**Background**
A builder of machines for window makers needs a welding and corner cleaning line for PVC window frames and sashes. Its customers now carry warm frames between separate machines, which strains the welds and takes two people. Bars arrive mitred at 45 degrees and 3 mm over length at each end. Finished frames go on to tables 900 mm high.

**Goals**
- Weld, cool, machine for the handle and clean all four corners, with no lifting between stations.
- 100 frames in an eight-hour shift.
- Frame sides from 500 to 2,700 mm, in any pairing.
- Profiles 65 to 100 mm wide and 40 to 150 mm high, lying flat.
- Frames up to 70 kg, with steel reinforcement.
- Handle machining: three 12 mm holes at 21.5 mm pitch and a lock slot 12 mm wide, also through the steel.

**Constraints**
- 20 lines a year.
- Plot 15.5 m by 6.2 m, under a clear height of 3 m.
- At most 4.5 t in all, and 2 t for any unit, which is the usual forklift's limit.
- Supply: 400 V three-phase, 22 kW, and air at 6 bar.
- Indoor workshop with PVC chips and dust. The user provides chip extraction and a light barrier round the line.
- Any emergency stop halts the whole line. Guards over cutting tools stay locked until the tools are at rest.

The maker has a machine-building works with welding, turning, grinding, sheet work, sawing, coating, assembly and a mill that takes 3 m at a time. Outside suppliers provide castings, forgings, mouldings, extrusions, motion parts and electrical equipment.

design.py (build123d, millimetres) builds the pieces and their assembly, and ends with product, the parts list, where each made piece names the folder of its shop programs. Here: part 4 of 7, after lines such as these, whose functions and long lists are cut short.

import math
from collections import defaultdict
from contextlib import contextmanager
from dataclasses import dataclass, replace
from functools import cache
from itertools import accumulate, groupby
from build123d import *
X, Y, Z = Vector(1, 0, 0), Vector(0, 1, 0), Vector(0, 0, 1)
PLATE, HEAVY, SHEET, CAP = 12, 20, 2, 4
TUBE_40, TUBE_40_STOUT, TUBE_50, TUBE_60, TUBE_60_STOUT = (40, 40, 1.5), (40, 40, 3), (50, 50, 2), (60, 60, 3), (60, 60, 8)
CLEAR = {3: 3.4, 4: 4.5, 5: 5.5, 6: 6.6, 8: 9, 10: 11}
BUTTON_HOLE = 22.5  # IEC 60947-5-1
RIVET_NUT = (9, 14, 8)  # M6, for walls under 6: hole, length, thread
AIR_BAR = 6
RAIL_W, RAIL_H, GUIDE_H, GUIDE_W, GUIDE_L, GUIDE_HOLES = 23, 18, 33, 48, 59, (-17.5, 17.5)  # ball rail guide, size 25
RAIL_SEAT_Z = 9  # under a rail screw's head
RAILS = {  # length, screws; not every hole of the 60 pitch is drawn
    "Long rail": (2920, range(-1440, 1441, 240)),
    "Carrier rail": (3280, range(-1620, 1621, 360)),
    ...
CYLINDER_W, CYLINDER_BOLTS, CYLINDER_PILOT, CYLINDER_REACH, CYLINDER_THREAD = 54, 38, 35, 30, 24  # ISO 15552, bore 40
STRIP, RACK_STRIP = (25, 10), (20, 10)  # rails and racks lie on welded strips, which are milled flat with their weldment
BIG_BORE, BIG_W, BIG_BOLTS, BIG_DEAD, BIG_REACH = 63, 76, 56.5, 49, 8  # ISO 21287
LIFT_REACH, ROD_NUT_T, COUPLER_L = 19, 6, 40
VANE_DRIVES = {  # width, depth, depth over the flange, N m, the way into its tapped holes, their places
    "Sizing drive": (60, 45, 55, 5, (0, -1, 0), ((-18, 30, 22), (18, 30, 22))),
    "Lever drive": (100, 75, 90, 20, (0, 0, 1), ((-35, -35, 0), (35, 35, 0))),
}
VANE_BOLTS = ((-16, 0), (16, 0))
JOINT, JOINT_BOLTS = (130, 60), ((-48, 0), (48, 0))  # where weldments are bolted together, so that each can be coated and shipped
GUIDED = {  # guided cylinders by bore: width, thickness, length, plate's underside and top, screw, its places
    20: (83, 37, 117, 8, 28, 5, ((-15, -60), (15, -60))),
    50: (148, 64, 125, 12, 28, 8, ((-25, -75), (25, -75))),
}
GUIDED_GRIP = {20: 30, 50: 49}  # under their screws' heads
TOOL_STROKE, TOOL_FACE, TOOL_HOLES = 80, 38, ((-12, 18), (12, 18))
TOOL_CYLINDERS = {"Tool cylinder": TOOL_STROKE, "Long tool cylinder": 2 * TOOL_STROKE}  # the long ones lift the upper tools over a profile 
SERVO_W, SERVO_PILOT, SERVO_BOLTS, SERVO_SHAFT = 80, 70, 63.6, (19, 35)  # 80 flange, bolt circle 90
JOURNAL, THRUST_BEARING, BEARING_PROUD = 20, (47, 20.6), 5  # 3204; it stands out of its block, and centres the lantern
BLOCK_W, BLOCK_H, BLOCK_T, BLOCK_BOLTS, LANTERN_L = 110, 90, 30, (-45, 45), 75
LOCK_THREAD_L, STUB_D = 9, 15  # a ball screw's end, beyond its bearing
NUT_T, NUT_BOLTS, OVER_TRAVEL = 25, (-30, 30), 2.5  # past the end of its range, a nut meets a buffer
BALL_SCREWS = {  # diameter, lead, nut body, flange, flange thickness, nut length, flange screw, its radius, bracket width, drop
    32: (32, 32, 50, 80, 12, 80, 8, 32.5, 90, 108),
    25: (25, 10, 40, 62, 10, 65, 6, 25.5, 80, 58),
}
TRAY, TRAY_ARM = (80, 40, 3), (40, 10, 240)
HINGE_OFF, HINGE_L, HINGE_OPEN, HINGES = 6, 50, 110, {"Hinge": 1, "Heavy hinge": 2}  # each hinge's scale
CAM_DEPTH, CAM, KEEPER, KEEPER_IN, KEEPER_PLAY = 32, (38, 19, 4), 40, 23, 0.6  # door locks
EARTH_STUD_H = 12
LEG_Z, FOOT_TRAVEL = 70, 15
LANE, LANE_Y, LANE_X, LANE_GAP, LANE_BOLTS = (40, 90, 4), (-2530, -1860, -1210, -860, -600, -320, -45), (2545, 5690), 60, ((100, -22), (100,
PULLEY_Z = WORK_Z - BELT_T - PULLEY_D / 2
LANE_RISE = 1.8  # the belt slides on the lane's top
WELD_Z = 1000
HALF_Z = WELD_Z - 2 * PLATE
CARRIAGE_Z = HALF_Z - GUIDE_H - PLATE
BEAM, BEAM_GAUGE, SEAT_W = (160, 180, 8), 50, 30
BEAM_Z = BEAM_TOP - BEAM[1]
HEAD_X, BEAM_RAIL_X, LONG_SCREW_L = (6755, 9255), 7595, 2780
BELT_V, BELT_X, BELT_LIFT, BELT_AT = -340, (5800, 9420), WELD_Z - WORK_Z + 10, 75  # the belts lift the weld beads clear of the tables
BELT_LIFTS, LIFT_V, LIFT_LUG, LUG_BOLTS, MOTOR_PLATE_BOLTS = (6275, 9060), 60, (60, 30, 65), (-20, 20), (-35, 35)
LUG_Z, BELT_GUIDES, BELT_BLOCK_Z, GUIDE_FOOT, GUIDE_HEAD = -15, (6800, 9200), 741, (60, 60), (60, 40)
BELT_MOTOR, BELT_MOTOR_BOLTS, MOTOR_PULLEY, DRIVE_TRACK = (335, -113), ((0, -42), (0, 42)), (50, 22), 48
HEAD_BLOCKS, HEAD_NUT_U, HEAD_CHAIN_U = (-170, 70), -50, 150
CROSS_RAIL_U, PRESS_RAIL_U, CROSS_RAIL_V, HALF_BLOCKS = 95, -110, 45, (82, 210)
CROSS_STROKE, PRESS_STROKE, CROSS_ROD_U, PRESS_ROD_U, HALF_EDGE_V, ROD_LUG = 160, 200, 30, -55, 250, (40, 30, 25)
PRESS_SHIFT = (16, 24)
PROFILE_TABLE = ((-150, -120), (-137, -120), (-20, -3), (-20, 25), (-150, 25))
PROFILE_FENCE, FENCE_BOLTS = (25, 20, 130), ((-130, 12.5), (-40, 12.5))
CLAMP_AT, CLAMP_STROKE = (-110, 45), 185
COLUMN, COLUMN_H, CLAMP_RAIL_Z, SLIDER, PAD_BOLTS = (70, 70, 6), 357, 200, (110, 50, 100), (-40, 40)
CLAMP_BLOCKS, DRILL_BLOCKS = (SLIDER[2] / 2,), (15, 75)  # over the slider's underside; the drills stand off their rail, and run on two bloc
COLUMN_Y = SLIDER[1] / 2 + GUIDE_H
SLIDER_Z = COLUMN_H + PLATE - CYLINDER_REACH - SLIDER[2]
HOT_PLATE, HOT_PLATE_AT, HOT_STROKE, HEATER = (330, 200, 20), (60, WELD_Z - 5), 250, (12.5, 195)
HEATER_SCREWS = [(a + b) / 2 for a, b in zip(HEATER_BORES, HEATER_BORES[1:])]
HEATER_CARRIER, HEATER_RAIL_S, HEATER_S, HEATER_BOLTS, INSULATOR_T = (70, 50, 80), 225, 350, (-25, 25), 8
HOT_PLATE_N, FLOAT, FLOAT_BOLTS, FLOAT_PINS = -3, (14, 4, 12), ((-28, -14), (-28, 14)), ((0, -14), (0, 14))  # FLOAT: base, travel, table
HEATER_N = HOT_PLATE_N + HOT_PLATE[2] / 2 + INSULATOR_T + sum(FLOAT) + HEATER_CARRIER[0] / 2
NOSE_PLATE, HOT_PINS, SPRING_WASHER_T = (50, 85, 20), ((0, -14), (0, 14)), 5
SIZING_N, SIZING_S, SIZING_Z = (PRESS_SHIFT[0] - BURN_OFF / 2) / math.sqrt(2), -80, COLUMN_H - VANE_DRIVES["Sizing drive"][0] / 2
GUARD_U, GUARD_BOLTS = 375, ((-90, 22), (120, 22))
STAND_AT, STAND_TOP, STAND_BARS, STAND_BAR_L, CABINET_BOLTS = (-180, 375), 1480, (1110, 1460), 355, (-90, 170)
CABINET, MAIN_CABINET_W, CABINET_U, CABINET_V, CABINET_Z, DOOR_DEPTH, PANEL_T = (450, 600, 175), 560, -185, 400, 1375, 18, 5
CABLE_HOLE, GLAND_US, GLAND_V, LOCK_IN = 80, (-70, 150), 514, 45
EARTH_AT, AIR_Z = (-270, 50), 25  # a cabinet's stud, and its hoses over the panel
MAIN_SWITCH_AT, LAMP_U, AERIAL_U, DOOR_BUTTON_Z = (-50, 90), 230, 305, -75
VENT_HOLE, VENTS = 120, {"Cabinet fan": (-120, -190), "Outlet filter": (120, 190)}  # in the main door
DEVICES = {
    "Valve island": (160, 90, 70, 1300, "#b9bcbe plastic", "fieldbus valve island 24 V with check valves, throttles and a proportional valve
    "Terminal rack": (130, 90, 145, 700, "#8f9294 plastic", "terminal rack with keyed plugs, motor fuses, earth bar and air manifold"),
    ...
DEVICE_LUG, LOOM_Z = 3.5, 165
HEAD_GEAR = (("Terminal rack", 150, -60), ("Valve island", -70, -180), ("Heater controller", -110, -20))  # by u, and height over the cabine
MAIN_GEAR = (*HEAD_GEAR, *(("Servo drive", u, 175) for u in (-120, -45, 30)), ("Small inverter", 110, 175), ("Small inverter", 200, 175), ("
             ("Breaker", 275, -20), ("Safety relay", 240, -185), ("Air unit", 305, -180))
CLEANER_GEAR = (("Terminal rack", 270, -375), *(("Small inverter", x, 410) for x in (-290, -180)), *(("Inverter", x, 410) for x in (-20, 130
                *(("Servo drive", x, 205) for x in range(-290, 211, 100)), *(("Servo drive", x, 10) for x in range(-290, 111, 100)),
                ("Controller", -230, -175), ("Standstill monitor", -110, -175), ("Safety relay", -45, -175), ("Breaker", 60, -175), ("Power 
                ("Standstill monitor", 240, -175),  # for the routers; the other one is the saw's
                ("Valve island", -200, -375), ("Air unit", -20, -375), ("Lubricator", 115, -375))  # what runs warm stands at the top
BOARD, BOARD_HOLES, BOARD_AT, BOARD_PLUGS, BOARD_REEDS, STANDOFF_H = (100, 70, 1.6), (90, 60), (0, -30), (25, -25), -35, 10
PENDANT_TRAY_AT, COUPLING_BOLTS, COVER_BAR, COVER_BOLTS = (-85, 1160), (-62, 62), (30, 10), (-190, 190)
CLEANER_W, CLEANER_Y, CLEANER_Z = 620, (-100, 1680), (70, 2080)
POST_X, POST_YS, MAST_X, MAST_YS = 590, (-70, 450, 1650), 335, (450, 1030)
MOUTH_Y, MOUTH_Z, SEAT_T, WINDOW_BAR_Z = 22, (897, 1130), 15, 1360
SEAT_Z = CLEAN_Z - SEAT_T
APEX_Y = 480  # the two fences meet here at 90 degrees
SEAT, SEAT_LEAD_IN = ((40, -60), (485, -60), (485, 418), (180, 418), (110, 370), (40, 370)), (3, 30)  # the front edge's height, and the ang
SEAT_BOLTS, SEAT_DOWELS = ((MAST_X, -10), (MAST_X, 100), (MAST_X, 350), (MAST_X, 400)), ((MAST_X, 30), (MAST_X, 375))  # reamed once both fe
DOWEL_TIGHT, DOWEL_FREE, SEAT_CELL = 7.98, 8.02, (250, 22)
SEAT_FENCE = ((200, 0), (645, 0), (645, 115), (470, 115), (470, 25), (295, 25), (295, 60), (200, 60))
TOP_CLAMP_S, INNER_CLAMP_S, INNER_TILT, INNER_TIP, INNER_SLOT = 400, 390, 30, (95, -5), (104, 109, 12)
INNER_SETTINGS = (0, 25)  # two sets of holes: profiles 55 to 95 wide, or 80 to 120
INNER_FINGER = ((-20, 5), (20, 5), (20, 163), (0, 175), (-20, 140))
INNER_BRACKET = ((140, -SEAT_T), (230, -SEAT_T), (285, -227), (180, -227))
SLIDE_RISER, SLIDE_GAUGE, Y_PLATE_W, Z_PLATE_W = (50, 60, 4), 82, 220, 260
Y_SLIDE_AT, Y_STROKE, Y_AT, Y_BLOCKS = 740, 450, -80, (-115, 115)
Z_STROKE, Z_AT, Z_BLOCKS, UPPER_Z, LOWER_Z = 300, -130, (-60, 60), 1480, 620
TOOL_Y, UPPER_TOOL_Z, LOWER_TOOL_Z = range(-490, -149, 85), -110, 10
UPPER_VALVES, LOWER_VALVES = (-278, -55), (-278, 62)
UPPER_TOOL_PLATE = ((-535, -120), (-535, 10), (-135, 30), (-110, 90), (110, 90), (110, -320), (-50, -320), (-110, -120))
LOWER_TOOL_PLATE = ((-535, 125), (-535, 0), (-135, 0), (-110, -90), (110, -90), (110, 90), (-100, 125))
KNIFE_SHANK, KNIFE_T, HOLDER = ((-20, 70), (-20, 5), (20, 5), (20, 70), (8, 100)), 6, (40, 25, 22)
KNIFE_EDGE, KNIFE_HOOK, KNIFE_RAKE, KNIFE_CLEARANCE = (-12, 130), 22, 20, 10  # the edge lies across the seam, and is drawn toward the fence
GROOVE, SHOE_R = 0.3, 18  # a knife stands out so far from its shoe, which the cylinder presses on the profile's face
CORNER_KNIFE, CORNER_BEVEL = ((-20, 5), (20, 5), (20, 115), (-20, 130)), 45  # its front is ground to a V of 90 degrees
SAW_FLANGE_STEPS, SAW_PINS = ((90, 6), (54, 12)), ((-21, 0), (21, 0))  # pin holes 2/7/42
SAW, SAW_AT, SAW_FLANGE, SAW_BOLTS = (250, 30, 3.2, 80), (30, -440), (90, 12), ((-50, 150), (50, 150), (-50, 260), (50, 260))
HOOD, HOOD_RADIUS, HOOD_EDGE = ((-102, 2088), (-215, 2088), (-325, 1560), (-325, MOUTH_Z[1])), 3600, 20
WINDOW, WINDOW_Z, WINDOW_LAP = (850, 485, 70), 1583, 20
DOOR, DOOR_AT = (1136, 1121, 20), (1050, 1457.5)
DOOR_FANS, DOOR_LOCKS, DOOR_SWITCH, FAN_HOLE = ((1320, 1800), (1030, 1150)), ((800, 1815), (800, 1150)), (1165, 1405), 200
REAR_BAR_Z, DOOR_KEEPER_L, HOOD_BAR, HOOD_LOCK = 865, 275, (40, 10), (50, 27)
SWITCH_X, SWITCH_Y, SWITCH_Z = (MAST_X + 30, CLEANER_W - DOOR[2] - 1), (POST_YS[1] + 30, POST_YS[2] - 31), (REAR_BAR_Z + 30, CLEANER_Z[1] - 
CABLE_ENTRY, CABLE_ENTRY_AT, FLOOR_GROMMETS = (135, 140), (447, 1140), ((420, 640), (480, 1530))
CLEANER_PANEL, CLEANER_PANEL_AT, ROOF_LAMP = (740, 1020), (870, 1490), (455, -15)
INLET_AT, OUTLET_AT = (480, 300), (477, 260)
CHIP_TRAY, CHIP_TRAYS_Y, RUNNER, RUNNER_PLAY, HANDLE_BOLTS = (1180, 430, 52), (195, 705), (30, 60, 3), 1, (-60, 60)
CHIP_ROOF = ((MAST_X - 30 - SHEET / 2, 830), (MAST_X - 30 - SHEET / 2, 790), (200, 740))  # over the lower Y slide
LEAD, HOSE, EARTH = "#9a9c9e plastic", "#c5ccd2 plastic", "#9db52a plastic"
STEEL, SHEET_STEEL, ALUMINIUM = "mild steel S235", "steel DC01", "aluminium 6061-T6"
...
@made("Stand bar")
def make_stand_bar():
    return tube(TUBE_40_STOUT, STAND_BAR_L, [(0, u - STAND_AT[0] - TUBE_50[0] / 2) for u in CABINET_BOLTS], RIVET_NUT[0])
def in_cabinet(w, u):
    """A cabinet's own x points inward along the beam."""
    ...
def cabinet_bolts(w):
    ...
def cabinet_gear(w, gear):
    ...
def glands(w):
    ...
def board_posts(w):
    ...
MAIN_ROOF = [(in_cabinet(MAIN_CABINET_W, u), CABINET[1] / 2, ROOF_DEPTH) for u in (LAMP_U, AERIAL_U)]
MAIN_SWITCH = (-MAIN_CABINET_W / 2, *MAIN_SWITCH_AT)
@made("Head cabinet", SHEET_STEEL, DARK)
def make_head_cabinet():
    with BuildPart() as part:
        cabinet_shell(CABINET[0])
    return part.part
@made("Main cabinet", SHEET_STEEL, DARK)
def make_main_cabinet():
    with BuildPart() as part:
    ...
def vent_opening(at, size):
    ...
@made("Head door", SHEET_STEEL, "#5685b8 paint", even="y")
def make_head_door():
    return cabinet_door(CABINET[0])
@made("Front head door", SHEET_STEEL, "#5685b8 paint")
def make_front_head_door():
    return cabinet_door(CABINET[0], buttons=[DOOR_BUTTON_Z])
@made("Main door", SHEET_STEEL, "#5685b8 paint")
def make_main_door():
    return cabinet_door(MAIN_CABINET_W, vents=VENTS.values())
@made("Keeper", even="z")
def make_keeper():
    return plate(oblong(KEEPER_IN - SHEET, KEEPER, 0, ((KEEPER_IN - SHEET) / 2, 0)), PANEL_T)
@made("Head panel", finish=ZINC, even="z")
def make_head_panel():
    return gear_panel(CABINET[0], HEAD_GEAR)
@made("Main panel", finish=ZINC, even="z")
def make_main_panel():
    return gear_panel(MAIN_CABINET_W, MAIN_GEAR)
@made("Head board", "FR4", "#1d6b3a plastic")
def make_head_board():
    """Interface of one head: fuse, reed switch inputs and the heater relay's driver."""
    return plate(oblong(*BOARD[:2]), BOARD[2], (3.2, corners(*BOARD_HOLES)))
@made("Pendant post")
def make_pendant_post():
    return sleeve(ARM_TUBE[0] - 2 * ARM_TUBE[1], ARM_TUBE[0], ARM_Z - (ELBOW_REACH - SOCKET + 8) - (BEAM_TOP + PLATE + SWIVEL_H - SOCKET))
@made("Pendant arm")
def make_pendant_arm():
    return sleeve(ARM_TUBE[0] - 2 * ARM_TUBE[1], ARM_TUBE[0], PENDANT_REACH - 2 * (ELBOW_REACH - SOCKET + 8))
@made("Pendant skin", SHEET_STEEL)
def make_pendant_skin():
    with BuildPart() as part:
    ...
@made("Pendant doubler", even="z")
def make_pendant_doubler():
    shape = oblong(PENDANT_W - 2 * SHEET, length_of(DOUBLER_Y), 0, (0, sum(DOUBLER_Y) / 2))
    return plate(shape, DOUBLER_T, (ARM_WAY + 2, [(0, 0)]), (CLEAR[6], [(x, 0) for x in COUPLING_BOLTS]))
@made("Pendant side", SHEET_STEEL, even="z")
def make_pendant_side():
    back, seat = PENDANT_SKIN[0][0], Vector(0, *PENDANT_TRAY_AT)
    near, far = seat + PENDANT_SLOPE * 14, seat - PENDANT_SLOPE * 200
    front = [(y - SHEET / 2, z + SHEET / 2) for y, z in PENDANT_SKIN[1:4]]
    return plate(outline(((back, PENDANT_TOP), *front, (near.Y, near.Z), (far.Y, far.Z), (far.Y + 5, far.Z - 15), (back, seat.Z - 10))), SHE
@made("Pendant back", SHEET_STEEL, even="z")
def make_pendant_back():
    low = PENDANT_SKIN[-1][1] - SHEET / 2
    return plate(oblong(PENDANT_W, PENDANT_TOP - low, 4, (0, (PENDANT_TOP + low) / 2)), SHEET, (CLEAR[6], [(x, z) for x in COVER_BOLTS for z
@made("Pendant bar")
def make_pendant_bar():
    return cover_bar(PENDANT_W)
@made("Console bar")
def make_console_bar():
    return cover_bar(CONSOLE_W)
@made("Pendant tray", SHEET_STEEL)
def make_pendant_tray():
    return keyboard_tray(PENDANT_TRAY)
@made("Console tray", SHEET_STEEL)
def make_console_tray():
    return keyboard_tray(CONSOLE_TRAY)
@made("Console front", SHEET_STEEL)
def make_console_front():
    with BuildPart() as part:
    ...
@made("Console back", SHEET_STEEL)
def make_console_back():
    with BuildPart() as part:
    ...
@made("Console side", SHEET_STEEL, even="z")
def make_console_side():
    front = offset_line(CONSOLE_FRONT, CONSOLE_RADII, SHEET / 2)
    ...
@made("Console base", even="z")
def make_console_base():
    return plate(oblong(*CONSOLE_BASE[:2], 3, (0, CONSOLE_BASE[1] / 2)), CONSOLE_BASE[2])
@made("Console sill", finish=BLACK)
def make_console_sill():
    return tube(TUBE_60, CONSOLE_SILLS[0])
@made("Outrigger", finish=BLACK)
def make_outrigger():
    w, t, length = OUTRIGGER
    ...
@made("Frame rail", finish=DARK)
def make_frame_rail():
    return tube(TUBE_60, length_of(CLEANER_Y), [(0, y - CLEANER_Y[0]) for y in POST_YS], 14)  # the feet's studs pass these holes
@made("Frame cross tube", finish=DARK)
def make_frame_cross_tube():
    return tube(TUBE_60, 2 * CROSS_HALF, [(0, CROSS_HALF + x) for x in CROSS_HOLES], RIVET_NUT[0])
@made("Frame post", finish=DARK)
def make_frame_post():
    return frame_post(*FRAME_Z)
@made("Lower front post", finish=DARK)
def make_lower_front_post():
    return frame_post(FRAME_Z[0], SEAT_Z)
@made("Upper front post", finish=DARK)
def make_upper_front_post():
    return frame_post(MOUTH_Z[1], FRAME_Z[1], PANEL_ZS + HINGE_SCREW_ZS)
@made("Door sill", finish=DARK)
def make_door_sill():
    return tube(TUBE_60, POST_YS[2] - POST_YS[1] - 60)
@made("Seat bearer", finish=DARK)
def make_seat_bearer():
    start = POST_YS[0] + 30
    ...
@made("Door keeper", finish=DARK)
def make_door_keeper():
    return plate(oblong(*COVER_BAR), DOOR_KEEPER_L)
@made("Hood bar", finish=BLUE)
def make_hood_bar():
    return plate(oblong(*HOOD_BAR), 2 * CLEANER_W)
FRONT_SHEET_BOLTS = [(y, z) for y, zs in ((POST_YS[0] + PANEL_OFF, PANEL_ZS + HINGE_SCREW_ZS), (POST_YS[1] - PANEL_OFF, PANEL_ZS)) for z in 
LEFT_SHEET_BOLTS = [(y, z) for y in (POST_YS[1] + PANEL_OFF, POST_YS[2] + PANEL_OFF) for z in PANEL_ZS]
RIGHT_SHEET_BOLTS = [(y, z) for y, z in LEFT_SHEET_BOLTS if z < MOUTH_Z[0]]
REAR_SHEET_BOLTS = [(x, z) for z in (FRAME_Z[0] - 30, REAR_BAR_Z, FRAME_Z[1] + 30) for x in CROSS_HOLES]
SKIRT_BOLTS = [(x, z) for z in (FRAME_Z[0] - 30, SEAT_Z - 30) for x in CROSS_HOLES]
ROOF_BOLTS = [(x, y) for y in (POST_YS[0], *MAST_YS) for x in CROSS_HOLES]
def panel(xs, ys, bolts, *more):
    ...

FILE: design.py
@made("Front side sheet", SHEET_STEEL, DARK, "z")
def make_front_side_sheet():
    (front, _), (low, high), back = CLEANER_Y, CLEANER_Z, POST_YS[1] - 1
    shape = ((front, low), (back, low), (back, high), (front, high), (front, MOUTH_Z[1]), (MOUTH_Y, MOUTH_Z[1]), (MOUTH_Y, MOUTH_Z[0]), (front, MOUTH_Z[0]))
    return plate(outline(shape, 1), SHEET, (CLEAR[6], FRONT_SHEET_BOLTS))


@made("Left sheet", SHEET_STEEL, DARK, "z")
def make_left_sheet():
    return panel((POST_YS[1] + 1, CLEANER_Y[1]), CLEANER_Z, LEFT_SHEET_BOLTS)


@made("Right sheet", SHEET_STEEL, DARK, "z")
def make_right_sheet():
    return panel((POST_YS[1] + 1, CLEANER_Y[1]), (CLEANER_Z[0], REAR_BAR_Z + 28), RIGHT_SHEET_BOLTS)


@made("Rear sheet", SHEET_STEEL, DARK, "z")
def make_rear_sheet():
    return panel((-CLEANER_W, CLEANER_W), CLEANER_Z, REAR_SHEET_BOLTS, (CABLE_HOLE, [INLET_AT]))


@made("Skirt", SHEET_STEEL, DARK, "z")
def make_skirt():
    return panel((-CLEANER_W, CLEANER_W), (CLEANER_Z[0], SEAT_Z - 1), SKIRT_BOLTS, (CABLE_HOLE, [OUTLET_AT]))


@made("Roof", SHEET_STEEL, DARK, "z")
def make_roof():
    return panel((-CLEANER_W - SHEET, CLEANER_W + SHEET), CLEANER_Y, ROOF_BOLTS, (BUTTON_HOLE, [ROOF_LAMP]))


def on_door(place):
    """The door's own x points to the front, and its z inward."""
    return DOOR_AT[0] - place[0], place[1] - DOOR_AT[1]


@made("Side door", SHEET_STEEL, DARK)
def make_side_door():
    with BuildPart() as part:
        pan(*DOOR, SHEET)
        for fan in map(on_door, DOOR_FANS):
            vent_opening(fan, FAN_HOLE)
        through(BUTTON_HOLE, [on_door(p) for p in (*DOOR_LOCKS, DOOR_SWITCH)], SHEET)
    return part.part


HOOD_RADII = (HOOD_EDGE, HOOD_RADIUS)


def window_prism(grow):
    """The window's outline, square to the hood at its middle."""
    arc = offset_line(HOOD, HOOD_RADII, 0)[3]
    centre = Vector(0, arc.arc_center.X, arc.arc_center.Y)
    rise = (WINDOW_Z - centre.Z) / HOOD_RADIUS
    normal = Vector(0, -math.sqrt(1 - rise ** 2), rise)
    return Plane(centre + normal * HOOD_RADIUS, X, normal) * oblong(WINDOW[0] + 2 * grow, WINDOW[1] + 2 * grow, WINDOW[2] + grow)


@made("Hood", SHEET_STEEL, BLUE)
def make_hood():
    with BuildPart() as part:
        across(band(HOOD, SHEET, HOOD_RADII), 2 * CLEANER_W)
        extrude(window_prism(0), 40, both=True, mode=Mode.SUBTRACT)
    return part.part


@made("Window", "PC", "#4f9be0 clear")
def make_window():
    with BuildPart() as part:
        across(band(HOOD, SHEET, HOOD_RADII, SHEET), 2 * CLEANER_W)
        extrude(window_prism(WINDOW_LAP), 40, both=True, mode=Mode.INTERSECT)
    return part.part


@made("Hood side", SHEET_STEEL, BLUE, "z")
def make_hood_side():
    edge = offset_line(HOOD, HOOD_RADII, -SHEET / 2)
    with BuildPart() as part:
        with BuildSketch():
            with BuildLine():
                add(edge)
                Polyline(edge[-1] @ 1, (HOOD[0][0], HOOD[-1][1]), edge[0] @ 0)
            make_face()
        extrude(amount=SHEET, dir=Z)
    return part.part


CLEANER_PANEL_BOLTS, SWITCH_AT = corners(CLEANER_PANEL[0] - 40, CLEANER_PANEL[1] - 40), (sum(SWITCH_Y) / 2, sum(SWITCH_Z) / 2)


def on_cabinet_floor(place):
    """The switch cabinet's own x points to the rear, and its z toward the door."""
    return place[1] - SWITCH_AT[0], SWITCH_Z[0] - SWITCH_AT[1], place[0] - SWITCH_X[0]


@made("Switch cabinet", SHEET_STEEL, DARK)
def make_switch_cabinet():
    """Floor, back and top; its two sides are welded on."""
    half, depth = (length_of(SWITCH_Z) - SHEET) / 2, length_of(SWITCH_X)
    with BuildPart() as part:
        across(band(((-half, depth), (-half, SHEET / 2), (half, SHEET / 2), (half, depth)), SHEET), length_of(SWITCH_Y) - 2 * SHEET)
        through(RIVET_NUT[0], around((CLEANER_PANEL_AT[0] - SWITCH_AT[0], CLEANER_PANEL_AT[1] - SWITCH_AT[1]), CLEANER_PANEL_BOLTS), SHEET)
        holes(CABLE_HOLE, map(on_cabinet_floor, FLOOR_GROMMETS), Y, SHEET)
        extrude(Plane(on_cabinet_floor(CABLE_ENTRY_AT), Z, Y) * oblong(*CABLE_ENTRY, 10), SHEET, mode=Mode.SUBTRACT)
    return part.part


@made("Cleaner panel", finish=ZINC, even="z")
def make_cleaner_panel():
    return plate(oblong(*CLEANER_PANEL, 8), PANEL_T, (CLEAR[6], CLEANER_PANEL_BOLTS), (4, gear_holes(CLEANER_GEAR)))


TRAY_HANDLE = [(-CHIP_TRAY[0] / 2, y, CHIP_TRAY[2] / 2) for y in HANDLE_BOLTS]


@made("Switch cabinet side", SHEET_STEEL, DARK)
def make_switch_cabinet_side():
    return plate(oblong(length_of(SWITCH_X), length_of(SWITCH_Z)), SHEET)


@made("Chip tray", SHEET_STEEL, DARK)
def make_chip_tray():
    with BuildPart() as part:
        pan(*CHIP_TRAY, SHEET)
        holes(CLEAR[6], TRAY_HANDLE, X, SHEET)
    return part.part


@made("Tray runner", finish=DARK, even="z")
def make_tray_runner():
    w, h, t = RUNNER
    return plate(outline(((0, 0), (w, 0), (w, t), (t, t), (t, h), (0, h))), 2 * CLEANER_W)


@made("Tray stop", finish=DARK)
def make_tray_stop():
    return plate(oblong(*COVER_BAR), CHIP_TRAY[1] + 2 * RUNNER_PLAY)


@made("Chip roof", SHEET_STEEL, DARK)
def make_chip_roof():
    with BuildPart() as part:
        across(band(CHIP_ROOF, SHEET), RAILS["Cleaner Y rail"][0])
    return part.part


# ================================================================ cleaner: corner seat, slides and tools
DOWN_FENCE, OFF_FENCE = Vector(1, -1, 0).normalized(), Vector(1, 1, 0).normalized()
INNER_AXIS = Vector(-math.sin(math.radians(INNER_TILT)), 0, math.cos(math.radians(INNER_TILT)))
INNER_ORIGIN = Vector(INNER_TIP[0], 0, INNER_TIP[1]) - INNER_AXIS * INNER_FINGER[3][1]


def on_fence(along):
    return Vector(0, APEX_Y, 0) + DOWN_FENCE * along


@made("Seat plate", finish="#2f5f8f paint")
def make_seat_plate():
    (edge, angle), front = SEAT_LEAD_IN, SEAT[0][1]
    with BuildPart() as part:
        raise_up(outline(SEAT, 5), SEAT_T)
        with BuildSketch():
            with Locations(on_fence(INNER_CLAMP_S) - OFF_FENCE * INNER_SLOT[0]):
                SlotOverall(INNER_SLOT[1] + INNER_SLOT[2], INNER_SLOT[2], rotation=45)
        extrude(amount=SEAT_T, mode=Mode.SUBTRACT)
        across(outline(((front, edge), (front + (SEAT_T - edge) / math.tan(math.radians(angle)), SEAT_T), (front, SEAT_T))), 2 * CLEANER_W, Mode.SUBTRACT)
        countersinks(8, level(SEAT_BOLTS[:2], SEAT_T), Z)  # the frame slides over these two
        through(CLEAR[8], SEAT_BOLTS[2:], SEAT_T)
        through(DOWEL_FREE, SEAT_DOWELS, SEAT_T)
    return part.part


@made("Seat plate left", finish="#2f5f8f paint")
def make_seat_plate_left():
    return other_hand(make_seat_plate())


@made("Seat fence", finish=BLACK, even="z")
def make_seat_fence():
    return plate(outline(SEAT_FENCE, 3), PLATE, (12, [SEAT_CELL]))


@made("Inner bracket", even="z")
def make_inner_bracket():
    taps = [INNER_ORIGIN + X * wider + INNER_AXIS * z + Y.cross(INNER_AXIS) * x for x, z in GUIDED[20][6] for wider in INNER_SETTINGS]
    return plate(outline(INNER_BRACKET), PLATE, (5, [(p.X, p.Z) for p in taps]))


@made("Inner finger", finish=ZINC, even="z")
def make_inner_finger():
    return plate(outline(INNER_FINGER, 2), KNIFE_T, (CLEAR[5], TOOL_HOLES))


def slide_plate(rail_name, width, *more):
    length = RAILS[rail_name][0]
    return plate(oblong(length, width, 8), PLATE, (8, [(side * (length - BLOCK_T) / 2, y) for side in (-1, 1) for y in BLOCK_BOLTS]), *more)


def slide_riser(rail_name):
    return tube(SLIDE_RISER, RAILS[rail_name][0])


Z_PLATE_BOLTS = [(x, y) for y, x in guide_holes(Y_BLOCKS, SLIDE_GAUGE)]
TOOL_PLATE_BOLTS = [(x, y) for y, x in guide_holes(Z_BLOCKS, SLIDE_GAUGE)]
SLIDE_NUT = [(x, 0) for x in NUT_BOLTS]


@made("Y slide plate", finish=DARK, even="z")
def make_y_slide_plate():
    return slide_plate("Cleaner Y rail", Y_PLATE_W)


@made("Z slide plate", finish=DARK, even="z")
def make_z_slide_plate():
    return slide_plate("Cleaner Z rail", Z_PLATE_W, (CLEAR[6], Z_PLATE_BOLTS), (CLEAR[8], SLIDE_NUT))


@made("Y riser", finish=DARK)
def make_y_riser():
    return slide_riser("Cleaner Y rail")


@made("Z riser", finish=DARK)
def make_z_riser():
    return slide_riser("Cleaner Z rail")


@made("Y rail seat", finish=DARK)
def make_y_rail_seat():
    return seat_strip(STRIP, *RAILS["Cleaner Y rail"])


@made("Z rail seat", finish=DARK)
def make_z_rail_seat():
    return seat_strip(STRIP, *RAILS["Cleaner Z rail"])


def tool_plate(shape, tool_z, valves, *more):
    taps = [(y + x, tool_z - z) for y in TOOL_Y for x, z in GUIDED[20][6]]
    return plate(outline(shape, 8), PLATE, (CLEAR[6], TOOL_PLATE_BOLTS), (CLEAR[8], SLIDE_NUT), (5, taps), (4, gear_holes([("Valve island", *valves)])), *more)


@made("Upper tool plate", finish=ZINC, even="z")
def make_upper_tool_plate():
    return tool_plate(UPPER_TOOL_PLATE, UPPER_TOOL_Z, UPPER_VALVES, (8, around(SAW_AT, SAW_BOLTS)))


@made("Lower tool plate", finish=ZINC, even="z")
def make_lower_tool_plate():
    return tool_plate(LOWER_TOOL_PLATE, LOWER_TOOL_Z, LOWER_VALVES)


@made("Knife holder", ALUMINIUM, ANODISED)
def make_knife_holder():
    w, h, t = HOLDER
    return plate(oblong(w, h), t, (CLEAR[5], [(x, 0) for x, _ in TOOL_HOLES]))


def knife(stock=0):
    """stock: what is left for grinding on the clearance face."""
    (x, y), back = KNIFE_EDGE, KNIFE_SHANK[-1][0]
    rake, clearance = (math.tan(math.radians(angle)) for angle in (KNIFE_RAKE, KNIFE_CLEARANCE))
    heel, throat = (back, y + stock - (back - x) * clearance), (x + KNIFE_HOOK * rake, y - KNIFE_HOOK)
    with BuildPart() as part:
        with BuildSketch():
            Polygon(*KNIFE_SHANK, heel, (x - stock * rake, y + stock), throat, align=None)
            fillet(vertices().filter_by_position(Axis.Y, KNIFE_SHANK[-1][1], throat[1]), 5)
        extrude(amount=KNIFE_T)
        through(CLEAR[5], TOOL_HOLES, KNIFE_T)
    return part.part


@made("Knife", "tool steel O1", "steel")
def make_knife():
    return knife()


@made("Knife shoe", finish="nickel", even="z")
def make_knife_shoe():
    x, y = KNIFE_EDGE
    return plate(loop_section((0, 25), HOLDER[0], (x, y - GROOVE - SHOE_R), 2 * SHOE_R), KNIFE_T, (CLEAR[5], TOOL_HOLES))


def corner_knife_blank():
    return plate(outline(CORNER_KNIFE), KNIFE_T, (CLEAR[5], TOOL_HOLES))


@made("Corner knife", "tool steel O1", "steel")
def make_corner_knife():
    (front, tip), run = CORNER_KNIFE[-1], KNIFE_T / 2 / math.tan(math.radians(CORNER_BEVEL))
    with BuildPart() as part:
        add(corner_knife_blank())
        for z in (0, KNIFE_T):
            extrude(Plane.XZ * outline(((front, KNIFE_T / 2), (front, z), (front + run, z))), tip, both=True, mode=Mode.SUBTRACT)
    return part.part


@made("Saw flange", "steel C45", "blackened steel")
def make_saw_flange():
    with BuildPart() as part:
        turned_ring(SAW[1], SAW_FLANGE_STEPS)
    return part.part


# ================================================================ putting it together
PLACES, BODIES, PORTS = defaultdict(list), defaultdict(list, floor=[]), {}
JOINS, JOINTS, STOPS, DRIVES, COUPLES, TOOLS, CABLES, ORDER, ANCHORED = ([] for _ in range(9))


def plain(vector):
    return [round(v, 6) for v in vector]

@dataclass
class Fitter:
    """Puts copies on one body, in a frame that may be a mirrored one, and notes their joins and steps."""
    origin: Vector
    axes: tuple
    body: str
    steps: list

    def way(self, v):
        return sum((axis * k for axis, k in zip(self.axes, Vector(v))), Vector())

    def point(self, p):
        return self.origin + self.way(p)

    @property
    def mirrored(self):
        return self.axes[0].cross(self.axes[1]).dot(self.axes[2]) < 0

    def at(self, place=(0, 0, 0), x=None, z=Z, y=None):
        x = x or (Y if abs(z.X) > 0.9 else X)
        return replace(self, origin=self.point(place), axes=(self.way(x), self.way(y or z.cross(x)), self.way(z)))

    def on(self, body):
        return replace(self, body=body)

    def place(self, piece, at=(0, 0, 0), x=None, z=Z):
        """In a mirrored frame the piece is turned over, or its other hand is taken."""
        frame = self.at(at, x, z)
        if piece not in PIECES:
            piece += " left" if frame.mirrored else " right"
        origin, (ex, _, ez) = frame.origin, frame.axes
        if frame.mirrored and MIRROR_PLANE[piece] == "x":
            ex = -ex
        elif frame.mirrored and MIRROR_PLANE[piece] == "z":
            origin, ez = origin + ez * 2 * MAKERS[piece]().bounding_box().center().Z, -ez
        PLACES[piece].append(Plane(origin, ex, ez).location)
        BODIES[self.body].append(copy := f"{piece}-{len(PLACES[piece])}")
        return copy

    def step(self, copies, way=Z, travel=120):
        """way: where they come from, or a list of straight moves from their place outward."""
        route = {"path": [plain(self.way(move)) for move in way]} if isinstance(way, list) else {"from": plain(self.way(way)), "travel": travel}
        self.steps.append({"put": list(copies), **route})
        return copies

    def put(self, piece, at=(0, 0, 0), x=None, z=Z, way=Z, travel=120, **joins):
        copy, = self.step([self.place(piece, at, x, z)], way, travel)
        JOINS.extend([copy, other, kind] for kind, others in joins.items() for other in others)
        return copy

    def unit(self, fixed, moving, body, at=(0, 0, 0), x=None, z=Z, way=Z, travel=120, out=(0, 0, 0)):
        """A bought unit; its moving part stands out from its drawn place."""
        return self.step([self.place(fixed, at, x, z), self.on(body).place(moving, Vector(at) + Vector(out), x, z)], way, travel)

    def screws(self, kind, places, out=Z, more=0, then=()):
        """more: how much further than their length they are held out; then: the moves that bring them there."""
        piece = kind if kind in PIECES else f"Screw {kind}"
        travel = MAKERS[piece]().bounding_box().size.Z + 2 + more
        return self.step([self.place(piece, at, z=out) for at in places], [out * travel, *then] if then else out, travel)

    def rivet_nuts(self, places, out, host):
        JOINS.extend([copy, host, "crimp"] for copy in self.screws("Rivet nut", places, out))

    @contextmanager
    def aside(self, way=Z, travel=300):
        """What is built on the bench, and then brought in as one."""
        bench = replace(self, steps=[])
        yield bench
        name = bench.steps[0]["put"][0].lower() + " group"
        self.steps.append({"group": name, "steps": bench.steps})
        self.step([f"@{name}"], way, travel)

    def joint(self, name, kind, axis, at=(0, 0, 0), span=None, **words):
        """A joint from this body to the body of that name."""
        way = self.way(axis) * (-1 if kind == "hinge" and self.mirrored else 1)
        JOINTS.append({"name": name, "type": kind, "on": self.body, "moves": name, "at": plain(self.point(at)), "axis": plain(way), **({"range": list(span)} if span else {}), **words})
        return self.on(name)


def cable(d, *stretches, finish=LEAD, bend=None):
    """Each stretch is a frame and corners in it, with ... for a size that stays as it was.
    On one body the cable is tied down and bent round the corners; from one body to the next it hangs free."""
    through = []
    for body, group in groupby(stretches, key=lambda stretch: stretch[0].body):
        points = []
        for f, *places in group:
            points += map(f.point, accumulate(places, lambda last, place: [old if new is ... else new for old, new in zip(last, place)]))
        legs = [b - a for a, b in zip(points, points[1:])]
        stations = [(points[0], legs[0])]
        room = [leg.length * (0.95 if k in (0, len(legs) - 1) else 0.495) for k, leg in enumerate(legs)]
        for k, (corner, into, out) in enumerate(zip(points[1:], legs, legs[1:])):
            lead = min((bend or 3.2 * d) * math.tan(math.radians(into.get_angle(out)) / 2), *room[k:k + 2])
            stations += [(corner - into.normalized() * lead, into), (corner + out.normalized() * lead, out)] if lead > 0.1 else []
        through += [[body, plain(at), plain(way.normalized())] for at, way in (*stations, (points[-1], legs[-1]))]
    CABLES.append({"d": d, "finish": finish, "through": through})


def hose(*stretches):
    """The twin hose of one cylinder, with the lead of its reed switches."""
    cable(8, *stretches, finish=HOSE)


def drive(joint, by, rated, peak, speed, **words):
    DRIVES.append({"joint": joint, "by": list(by), "rated": round(rated, 1), "peak": round(peak, 1), "speed": round(speed), **words})


def air_drive(joint, by, bore, speed=100, cylinders=1):
    area = cylinders * math.pi * bore ** 2 / 4
    drive(joint, by, area * AIR_BAR / 10, area * 0.8, speed)


def tool_point(f, copy, at, kg):
    TOOLS.append({"on": copy, "at": plain(f.point(at)), "payload_kg": kg})


def fit_rail(f, name, blocks, body, screw="M6x16", travel=60, slid=0):
    """f: x along the rail, z up from its seat. slid: how far the last block is pushed along, to uncover a screw."""
    *_, last = f.step([f.place(name), *(f.on(body).place("Guide block", (x, 0, 0)) for x in blocks)], travel=travel)
    f.screws(screw, [(x, 0, RAIL_SEAT_Z) for x in RAILS[name][1]], more=travel - 25)
    if slid:
        f.steps[-1]["aside"] = {last: plain(f.way(X * slid))}


def fit_cylinder(f, name, body, out=0, way=Z, screw="M6x25", bolts=CYLINDER_BOLTS, more=100):
    """f: on the far side of a 12 mm plate, the barrel along +z."""
    pair = f.unit(name, f"{name} rod", body, way=way, travel=180, out=(0, 0, -out))
    f.screws(screw, level(corners(bolts), -PLATE), -Z, more=more)
    return pair


def fit_vane_drive(f, name, piece, arm, swing, seat, turned=X, way=Z):
    """f: the drive's own frame. seat: the screws' way out, from its tapped holes. turned: the x of its flange and arm."""
    _, _, face, torque, _, taps = VANE_DRIVES[piece]
    flange_frame = f.on(name).at(x=turned)
    drive(name, f.step([f.place(piece), flange_frame.place(f"{piece} flange")], way, 100), torque, 1.3 * torque, 120)
    f.screws("M6x20", [Vector(at) + seat * PLATE for at in taps], seat)
    f.joint(name, "hinge", Z * math.copysign(1, swing), span=(0, abs(swing)))
    flange_frame.put(arm, (0, 0, face), travel=20)
    flange_frame.screws("M6x20", level(VANE_BOLTS, face + PLATE))


def fit_tool_cylinder(f, name, piece="Tool cylinder", then=()):
    """f: the cylinder's own frame. Gives the frame of its slide."""
    stroke = TOOL_CYLINDERS[piece]
    air_drive(name, f.unit(piece, f"{piece} slide", name, way=[Y * 60, *then]), 20, 300)
    f.screws("M5x40", [(x, GUIDED_GRIP[20], z) for x, z in GUIDED[20][6]], Y, then=then)
    PORTS[name] = f.at((0, 18, TOOL_STROKE - stroke - GUIDED[20][2])), (0, 0, -55), (0, 0, 0)
    return f.joint(name, "slide", Z, (0, 18, 0), (0, stroke))


def fit_blades(f, pieces, lift=0, screw="M5x16"):
    """Flat tools, one on the other, on a tool cylinder's slide. Gives the first."""
    face, copies = TOOL_FACE + lift, []
    for piece in pieces:
        copies.append(f.put(piece, (0, face, 0), x=-X, z=Y, way=Y, travel=30))
        face += round(MAKERS[piece]().bounding_box().size.Z)
    f.screws(screw, [(x, face, z) for x, z in TOOL_HOLES], Y)
    return copies[0]


def fit_cutter(nose, name, piece, speed, by, torque, way=Z):
    """nose: on the motor's face, z along the spindle."""
    nose.joint(name, "hinge", Z).put(piece, (0, 0, SPINDLE_NOSE), way=way, travel=16)
    drive(name, by, torque, 2 * torque, speed * 6)


def fit_router(f, name, piece="Router", way=Y, then=(), tool=None):
    f = f.at((0, TOOL_FACE + ROUTER_W / 2, 0))
    with f.aside(way, 70) as bench:
        nose = bench.at((0, 0, ROUTER_NOSE)) if piece == "Router" else bench.at((-15, 0, TOOL_TIP), z=-X)
        fit_cutter(nose, name, tool or f"{piece} cutter", 14000, bench.step([bench.place(piece), nose.on(name).place(f"{piece} spindle")]), 0.34)
    f.screws("M5x60", [(x, ROUTER_W / 2, z) for x, z in TOOL_HOLES], Y, then=then)
    return f, (0, 0, -150), (0, 0, -100)


def weld_pads(f, host):
    """f: a long screw axis, x along the screw, z = 0 on the pads."""
    for side in (-1, 1):
        f.put("Block pad", (side * (LONG_SCREW_L + BLOCK_T) / 2, 0, -PLATE), travel=40, weld=[host])


def fit_screw_axis(f, name, screw, motor, at, up):
    """f: x along the screw with the motor at -x, z = 0 under the bearing blocks. up: from the screw to its carriage."""
    size, free, _ = SCREW_AXES[screw]
    _, lead, _, _, rim_t, _, nut_screw, radius, _, _ = BALL_SCREWS[size]
    _, _, torque, brake, _ = SERVOS[motor]
    rotor, centre = f"{name} screw", Vector(0, 0, BLOCK_H / 2)
    with f.aside(Z, 160) as bench:
        nut = bench.on(name).at(centre + X * (at - NUT_T / 2), up.cross(X), X)
        pair = bench.step([bench.on(rotor).place(screw, centre, z=X), nut.place(f"Ball nut {size}")])
        nut.put(f"Nut bracket {size}", travel=free / 2 - at + 100)
        nut.screws("M8x35" if nut_screw == 8 else "M6x30", [(-radius, 0, -rim_t), (radius, 0, -rim_t)], -Z)
        for side, which in ((1, "far"), (-1, "motor")):
            end = bench.at(centre + X * side * free / 2, Y * side, X * side)
            buffer = end.put(f"{screw} {which} buffer", travel=200)
            block = end.put("Bearing block", press=[buffer])
            outer, _ = end.unit("Thrust bearing outer", "Thrust bearing inner", rotor, (0, 0, BEARING_END - THRUST_BEARING[1]))
            JOINS.append([outer, block, "press"])
            end.on(rotor).put("Lock nut", (0, 0, BEARING_END))
        end.put("Lantern", (0, 0, BLOCK_T))
        piece, off = ("Welder coupling", LOCK_THREAD_L) if motor == "Welder servo" else ("Coupling", 10)
        coupling = end.on(rotor).put(piece, (0, 0, BEARING_END + off), clamp=pair[:1])
        by = end.unit(motor, f"{motor} rotor", rotor, (0, 0, BLOCK_T + LANTERN_L))
        JOINS.append([coupling, by[1], "clamp"])
        end.screws("M6x100", level(corners(SERVO_BOLTS), BLOCK_T + LANTERN_L + 10))
    f.screws("M8x100", [(side * (free + BLOCK_T) / 2, y, BLOCK_H) for side in (-1, 1) for y in BLOCK_BOLTS])
    f.joint(rotor, "hinge", X, centre)
    COUPLES.append({"follows": rotor, "drive": name, "ratio": -360 / lead, "between": pair, "unit": True})
    force = torque * 2000 * math.pi * 0.9 / lead
    drive(name, by, force, 2 * force, 300 if size == 32 else 500, brake=brake)
    PORTS[name] = end.at((0, SERVO_SOCKET[0], BLOCK_T + LANTERN_L + SERVO_SOCKET[1])), (0, 70, 0), (0, 0, 0)


def weld_tray(f, name, arms, host):
    """f: x along the tray from its start, y away from the beam, z = 0 under both."""
    under = [f.put("Tray arm", (x, TRAY[0] / 2 - TRAY_ARM[2], -TRAY_ARM[1] / 2), -X, Y, way=Y, travel=260, weld=[host]) for x in arms]
    return f.put(name, x=Y, z=X, travel=45, weld=under)


def bolt_joint(f):
    """f: on the face between a joint's pad and its plate, z toward the plate."""
    f.screws("M8x20", level(JOINT_BOLTS, PLATE))


def foot_plate(f, x, y):
    return f.put("Foot plate", (x, y, LEG_Z - PLATE), travel=30)


def level_feet(f, places, piece="Table foot"):
    ANCHORED.extend(f.step([f.place(piece, (x, y, 0)) for x, y in places], -Z, 45))


def stand_leg(f, piece, x, y):
    return f.put(piece, (x, y, LEG_Z), weld=[foot_plate(f, x, y)])


def fit_in_panel(f, piece, at, out):
    """A button, switch or lamp on the outside of a sheet, with its nut behind."""
    copy = f.put(piece, at, z=out, way=out, travel=60)
    f.put("Ring nut", Vector(at) - out * SHEET, z=-out, way=-out, travel=42)
    return copy


def fit_gear(f, gear):
    """f: on a panel's face."""
    for name, x, y in gear:
        f.put(name, (x, y, 0), travel=200)
    f.screws("M4x8", level(gear_holes(gear), DEVICE_LUG))
    (_, x0, y0), *others = gear
    for k, (name, x, y) in enumerate(others):  # one loom from each device to the terminal rack
        (_, h, depth), (_, rack_h, rack_depth) = DEVICES[name][:3], DEVICES["Terminal rack"][:3]
        start, end = Vector(x, y - h / 2 + 7, depth - 20), Vector(x0 - 55 + min(6, 110 / len(others)) * k, y0 - rack_h / 2 + 7, rack_depth - 20)
        turns = [(start.X, start.Y), (end.X, start.Y), (end.X, end.Y)]
        cable(5, (f, start, *level(turns if min(abs(start.X - end.X), abs(start.Y - end.Y)) > 35 else turns[::2], LOOM_Z), end))


def fit_vent(f, piece, at, size):
    """f: a door's own frame."""
    f.put(piece, (*at, 0), z=-Z, way=-Z)
    f.screws("Panel screw", level(around(at, screen_bolts(size + 48)), SHEET))


def fit_lock(f, name):
    """f: on a door's outside, x toward the keeper. Gives the frame of its insert."""
    pair = f.unit("Door lock", "Lock insert", name, travel=60)
    f.put("Ring nut", (0, 0, -SHEET), z=-Z, way=-Z, travel=42)
    return f.joint(name, "hinge", Z, holds_by=pair)


def fit_cam(insert, *way_in):
    seat = (0, 0, -CAM_DEPTH - CAM[2])
    cam = insert.put("Lock cam", seat, way=[-Z * 45, *way_in])
    insert.step([insert.place("Screw M6x12", seat, z=-Z)], [-Z * 45, *way_in])
    return cam


def earth_stud(f, at, out, host):
    """Gives the frame of the stud's end."""
    f.put("Earth stud", at, z=out, way=out, travel=20, weld=[host])
    return f.at(Vector(at) + out * EARTH_STUD_H, z=out)


def earth_strap(frame_stud, door_stud):
    cable(4, (frame_stud, (0, 0, 0), (0, 0, 15)), (door_stud, (0, 0, 15), (0, 0, 0)), finish=EARTH)


def hang(f, name, door, host, places, piece="Hinge", **words):
    """f: x along the hinges' axis, y toward the door, z = 0 on the faces that they are welded to.
    Hinge halves and earth studs are welded on before coating, and are listed here where the door is hung"""
    off = HINGE_OFF * HINGES[piece]
    for x in places:
        fixed, leaf = f.unit(piece, f"{piece} leaf", name, (x, 0, off), travel=30)
        JOINS.extend([[fixed, host, "weld"], [leaf, door, "weld"]])
    f.joint(name, "hinge", X, (places[0], 0, off), (0, HINGE_OPEN), **{"holds_by": "hand", **words})


# ---------------------------------------------------------------- clamps
def weld_column(f, host, bracket="Clamp bracket"):
    """Gives its bracket."""
    column = f.put("Clamp column", (0, COLUMN_Y + COLUMN[1] / 2, 0), -X, weld=[host])
    return f.put(bracket, (0, 0, COLUMN_H), weld=[column])


def fit_slider(f, name, cylinder, span, down=0, bore=40, blocks=CLAMP_BLOCKS):
    """f: under the cylinder's axis, level with the column's foot. Gives the frame of the slider's underside."""
    fit_rail(f.at((0, COLUMN_Y, CLAMP_RAIL_Z), Z, -Y), "Clamp rail", [SLIDER_Z + z - down - CLAMP_RAIL_Z for z in blocks], name, travel=190, slid=blocks[-1] - blocks[0])
    screws = {"screw": "M8x25", "bolts": BIG_BOLTS, "more": 80} if bore == BIG_BORE else {}
    air_drive(name, fit_cylinder(f.at((0, 0, COLUMN_H + PLATE)), cylinder, name, down, **screws), bore)
    slider = f.joint(name, "slide", -Z, (0, COLUMN_Y, CLAMP_RAIL_Z), (-down, span - down)).at((0, 0, SLIDER_Z - down))
    slider.put("Clamp slider", way=-Z, travel=30)
    slider.screws("M6x60", [(x, -SLIDER[1] / 2, z) for z in blocks for x in GUIDE_HOLES], -Y, more=130)
    return slider


def fit_clamp(f, name, stroke=CLAMP_STROKE):
    slider = fit_slider(f, name, "Cylinder", stroke)
    slider.put("Clamp pad", (0, 0, -PLATE), way=[-Z * 30, (-150, -150, 0)])
    slider.screws("Pad screw", [(x, 0, -PLATE) for x in PAD_BOLTS], -Z)


# ---------------------------------------------------------------- welder
def fit_head(head, name, main=False):
    """head: on the mitre line over the beam's middle, x and y outward."""
    with head.aside() as bench:
        carriage = bench.put("Head carriage", (0, 0, CARRIAGE_Z))
        bench.put("Cylinder bracket", (0, CYLINDER_V, HALF_Z), X, -Y, weld=[carriage])
        post = bench.put("Stand post", (*STAND_AT, CARRIAGE_Z + PLATE), weld=[carriage])
        for z in STAND_BARS:
            bar = bench.put("Stand bar", (STAND_AT[0] + TUBE_50[0] / 2, CABINET_V - 20, z), -Z, X, way=X, weld=[post])
            bench.rivet_nuts([(u, CABINET_V, z) for u in CABINET_BOLTS], Y, bar)
    head.screws("M6x20", level(guide_holes(HEAD_BLOCKS, BEAM_GAUGE), CARRIAGE_Z + PLATE))
    if head.body == name:
        head.screws("M8x30", level(HEAD_NUT, CARRIAGE_Z + PLATE))

    halves = (("press", PRESS_RAIL_U, PRESS_ROD_U, PRESS_STROKE, {"after": {f"{name} cross": CROSS_STROKE}}), ("cross", CROSS_RAIL_U, CROSS_ROD_U, CROSS_STROKE, {}))
    for half, rail_u, rod_u, stroke, words in halves:
        fit_rail(head.at((rail_u, CROSS_RAIL_V, CARRIAGE_Z + PLATE), Y), "Cross rail", [v - CROSS_RAIL_V for v in HALF_BLOCKS], f"{name} {half}", "M6x20")
        air_drive(f"{name} {half}", fit_cylinder(head.at((rod_u, CYLINDER_V, HALF_Z), z=Y), f"{half.title()} cylinder", f"{name} {half}"), 40)
        head.on(f"{name} {half}").put("Rod nut", (rod_u, HALF_EDGE_V + ROD_LUG[2], HALF_Z), z=Y, way=-Y, travel=30)
    for half, rail_u, rod_u, stroke, words in halves:
        slide = head.joint(f"{name} {half}", "slide", -Y, (rail_u, CROSS_RAIL_V, HALF_Z), (0, stroke), **words)
        side = slide.at(x=Y, y=X) if half == "cross" else slide.at((*PRESS_SHIFT, 0))
        with slide.aside(-Y, 450) as bench:
            base = bench.put(f"{half.title()} plate", (0, 0, HALF_Z))
            bench.put("Rod lug", (rod_u, HALF_EDGE_V, HALF_Z), z=Y, way=Y, weld=[base])
            bracket = weld_column(replace(side, steps=bench.steps).at((*CLAMP_AT, HALF_Z + PLATE)), base)
            if half == "cross":
                bench.put("Sizing bracket", (0, 0, HALF_Z + PLATE + COLUMN_H), weld=[bracket])
                bench.at((0, 0, HALF_Z + PLATE), MITRE, y=OFF_MITRE).put("Nose plate", (HEATER_S + HEATER_CARRIER[2] / 2 + 8, HEATER_N, 0), z=X, weld=[base])
        slide.screws("M6x20", level(half_holes(rail_u), HALF_Z + PLATE))
        table = side.put("Profile table", (0, 0, HALF_Z + PLATE), way=[Z * 40, (-150, -150, 0)])
        side.put("Profile fence", (PROFILE_TABLE[0][0], PROFILE_FENCE[0] / 2, WELD_Z + PROFILE_FENCE[1] / 2), z=X, travel=40)
        side.screws("M6x40", level(FENCE_BOLTS, WELD_Z + PROFILE_FENCE[1]))
        fit_clamp(side.at((*CLAMP_AT, HALF_Z + PLATE)), f"{name} {half} clamp")
    tool_point(slide, table, (-60, -110, WELD_Z), 10)

    mitre, hot = slide.at((0, 0, HALF_Z + PLATE), MITRE, y=OFF_MITRE), f"{name} hot plate"
    axis_z, (length, high, thick) = HEATER_Z - HALF_Z - PLATE, HOT_PLATE
    fit_vane_drive(mitre.at((SIZING_S, SIZING_DRIVE_N, SIZING_Z), X, -Y), f"{name} sizing", "Sizing drive", "Sizing plate", 180, Y, way=-X)
    fit_rail(mitre.at((HEATER_RAIL_S, HEATER_N, 0)), "Heater rail", [HEATER_S - HEATER_RAIL_S], hot, "M6x20")
    heater = mitre.joint(hot, "slide", -X, (HEATER_RAIL_S, HEATER_N, 0), (0, HOT_STROKE))
    with heater.aside() as bench:
        bench.put("Heater carrier", (HEATER_S - HEATER_CARRIER[2] / 2, HEATER_N, axis_z), z=X)
        seat = bench.at((HEATER_S, HEATER_N - HEATER_CARRIER[0] / 2, axis_z), X, -Y)
        _, float_table = seat.unit("Float base", "Float table", f"{name} float")
        seat.screws("M6x80", level(FLOAT_BOLTS, -HEATER_CARRIER[0]), -Z)
        table_face = seat.joint(f"{name} float", "slide", -Z, span=(0, FLOAT[1]), holds_by="load").at((0, 0, sum(FLOAT)))
        JOINS.extend([pin, float_table, "press"] for pin in table_face.step([table_face.place("Hot plate dowel", at) for at in level(HOT_PINS, -8)], travel=30))
        table_face.put("Insulator")
        face = table_face.at((HOT_PLATE_AT[0] - HEATER_S, HOT_PLATE_AT[1] - HEATER_Z, INSULATOR_T))
        face.put("Hot plate")
        table_face.screws("Spring washer", [(s, 0, INSULATOR_T + thick) for s in HEATER_BOLTS])
        table_face.screws("M6x40", [(s, 0, INSULATOR_T + thick + SPRING_WASHER_T) for s in HEATER_BOLTS])
        face.put("Heater", (0, high, thick / 2), X, Y, way=Y, travel=HEATER[1] + 20)
        face.screws("M5x20", [(x, high + 12, thick / 2) for x in HEATER_SCREWS], Y)
    heater.screws("M6x60", [(HEATER_S, HEATER_N + n, axis_z + HEATER_CARRIER[1] / 2) for n in GUIDE_HOLES])
    air_drive(hot, mitre.unit("Heater cylinder", "Heater cylinder rod", hot, (HEATER_S + HEATER_CARRIER[2] / 2 + 28, HEATER_N, axis_z), z=X, way=X), 25, 300)
    slide.at((GUARD_U, 0, HALF_Z + PLATE), Y, -X, Z).put("Guard", way=Y, travel=200)
    slide.screws("M6x12", level(GUARD_HOLES, HALF_Z + PLATE + SHEET), then=[-X * 80])

    kind, w, gear = ("Main", MAIN_CABINET_W, MAIN_GEAR) if main else ("Head", CABINET[0], HEAD_GEAR)
    box = head.at((CABINET_U + w / 2, CABINET_V, CABINET_Z), -X, Y)
    with box.aside(Z, 120) as bench:
        shell = bench.put(f"{kind} cabinet")
        keeper = bench.put("Keeper", (SHEET - w / 2, 0, CABINET[2] + 1 + DOOR_DEPTH - CAM_DEPTH + KEEPER_PLAY), weld=[shell])
    box.put(f"{kind} panel", (0, 0, SHEET), travel=200)
    face = box.at((0, 0, SHEET + PANEL_T))
    face.screws("M6x20", level(cabinet_bolts(w), 0))
    fit_gear(face, cabinet_gear(w, gear))
    face.screws("Standoff", level(board_posts(w), 0))
    face.put("Head board", (in_cabinet(w, BOARD_AT[0]), BOARD_AT[1], STANDOFF_H), travel=200)
    face.screws("M3x6", level(board_posts(w), STANDOFF_H + BOARD[2]))
    for at in glands(w):
        box.put("Grommet", at, z=-Y, way=-Y, travel=20, snap=[shell])
    stud = earth_stud(box, (w / 2 - SHEET, *EARTH_AT), -X, shell)
    wire_head(head, name, main)
    if main:
        for piece, at in zip(("Signal lamp", "Aerial"), MAIN_ROOF):
            fit_in_panel(box, piece, at, Y)
        fit_in_panel(box, "Main switch", MAIN_SWITCH, -X)
    with box.on(f"{name} door").at((0, 0, CABINET[2] + 1 + DOOR_DEPTH), -X, -Z).aside([-X * 20, -Z * 100]) as bench:
        door = bench.put("Front head door" if name == "front head" else f"{kind} door")
        earth_strap(stud, earth_stud(bench, (80 - w / 2, EARTH_AT[0], SHEET), Z, door))
        if name == "front head":
            fit_in_panel(bench, "Blue button", (w / 2 - LOCK_IN, DOOR_BUTTON_Z, 0), -Z)
            wire_door(head, bench, w, (w / 2 - LOCK_IN - 11, DOOR_BUTTON_Z, 12))
        if main:
            for piece, at in VENTS.items():
                fit_vent(bench, piece, at, VENT_HOLE)
            wire_door(head, bench, w, (*around(VENTS["Cabinet fan"], [(1 - VENT_HOLE / 2, 30)])[0], 8))
        cam = fit_cam(fit_lock(bench.at((w / 2 - LOCK_IN, 0, 0), X, -Z), f"{name} lock"))
    hang(box.at((w / 2, 0, CABINET[2] + 0.5), Y, X), f"{name} door", door, shell, (-CABINET[1] / 3, CABINET[1] / 3), holds_by=[cam, keeper], after={f"{name} lock": 90})


def bolt_lane(f, screw, bolts, side, then=()):
    """Screws from within a lane through its wall on that side."""
    f.screws(screw, [(x, side * (LANE[0] / 2 - LANE[2]), z) for x, z in bolts], -Y * side, more=LANE[0], then=then)


def fit_end_plates(f, span, pieces):
    """f: a lane, at its first pulley's axis; the plates lie on its -y side."""
    for piece, x, inward in zip(pieces, (0, span), (X, -X)):
        f.put(piece, (x, -LANE[0] / 2, 0), inward, -Y, way=-Y)
    bolt_lane(f, "M8x16", end_bolts(span), -1)


def fit_idler(f, piece, body, x):
    """f: a lane. Gives the pulley."""
    _, pulley = f.unit(f"{piece} axle", piece, body, (x, -LANE[0] / 2, 0), z=Y, way=Y, out=(0, 2, 0))
    f.put("Axle nut", (x, -LANE[0] / 2 - PLATE, 0), z=-Y, way=-Y, travel=20)
    return pulley


def fit_discharge_belt(beam, name):
    lift, span = f"{name} belt lift", length_of(BELT_X)
    for x in BELT_LIFTS:
        by = fit_cylinder(beam.at((x, BELT_V + LIFT_V, LIFT_ARM_Z), z=-Z), "Lift cylinder", lift, BELT_AT)
        beam.on(lift).put("Rod coupler", (x, BELT_V + LIFT_V, LIFT_ARM_Z + LIFT_REACH + BELT_AT), travel=40)
    middle = BEAM_Z + BEAM[1] / 2
    for guide_x in BELT_GUIDES:
        fit_rail(beam.at((guide_x, -BEAM[0] / 2, middle), Z, -Y), "Belt rail", [BELT_BLOCK_Z + BELT_AT - middle], lift)
    air_drive(lift, by, 40, cylinders=2)
    lane_frame = beam.joint(lift, "slide", Z, (x, BELT_V + LIFT_V, LIFT_ARM_Z), (-BELT_AT, BELT_LIFT - BELT_AT)).at((BELT_X[0], BELT_V, PULLEY_Z + BELT_AT))
    head, tail, motor = f"{name} belt", f"{name} tail pulley", f"{name} belt motor"
    with lane_frame.aside() as f:
        f.put("Discharge lane", (LANE_GAP, 0, LANE_RISE), z=X)
        fit_end_plates(f, span, ["Discharge end plate"] * 2)
        big, idler = fit_idler(f, "Head pulley", head, 0), fit_idler(f, "Idler", tail, span)
        conveyor = f.put("Discharge belt", x=X, z=-Y, way=Y)
        for x in BELT_LIFTS:
            f.put("Lift lug", (x - BELT_X[0], LANE[0] / 2, LUG_Z), z=Y, way=Y)
        bolt_lane(f, "M8x20", LANE_LUGS, 1)
        for x in BELT_GUIDES:
            with f.at((x - BELT_X[0], -BELT_V, -PULLEY_Z)).aside(Y, 120) as guide:
                web = guide.put("Guide web", (-PLATE / 2, 0, 0), z=X, way=Y, weld=[guide.put("Guide head", (0, GUIDE_V[0], PULLEY_Z + LUG_Z), X, -Y)])
                guide.put("Guide foot", (0, GUIDE_V[1] + PLATE, BELT_BLOCK_Z), X, -Y, way=Y, weld=[web])
        bolt_lane(f, "M8x16", LANE_GUIDES, 1)
        seat = f.at((BELT_MOTOR[0], LANE[0] / 2, BELT_MOTOR[1]), X, -Y)
        seat.put("Motor plate", (0, 0, -PLATE), way=-Z)
        bolt_lane(f, "M8x16", LANE_MOTOR, 1)
        by = seat.unit("Belt motor", "Belt motor shaft", motor)
        seat.screws("M6x20", level(BELT_MOTOR_BOLTS, -PLATE), -Z)
        hub = seat.on(motor).at((0, 0, LANE[0] / 2 - DRIVE_TRACK))
        small = hub.put("Motor pulley", (0, 0, -MOTOR_PULLEY[1] / 2), -Y, way=-Z)
        for out in (X, -X):
            hub.screws("Set screw", [out * 17.5], out)
        short = f.put("Drive belt", (0, DRIVE_TRACK, 0), X, -Y, way=Y)
    beam.on(lift).screws("M6x20", [(x + off, GUIDE_V[1], BELT_BLOCK_Z + BELT_AT) for x in BELT_GUIDES for off in GUIDE_HOLES], -Y)
    for joint, at in ((motor, (BELT_MOTOR[0], 0, BELT_MOTOR[1])), (head, (0, 0, 0)), (tail, (span, 0, 0))):
        lane_frame.joint(joint, "hinge", -Y, at)
    drive(motor, by, 9, 16, 600)
    COUPLES.extend([{"follows": head, "drive": motor, "between": [big, small], "belt": short}, {"follows": tail, "drive": head, "between": [idler, big], "belt": conveyor}])


LIFT_ARM_Z = PULLEY_Z + LUG_Z - LIFT_LUG[1] / 2 - COUPLER_L - LIFT_REACH


def beam_screw(beam):
    return beam.at((BEAM_RAIL_X, BEAM[0] / 2 + PLATE, CARRIAGE_Z - BALL_SCREWS[32][9]), X, Y)
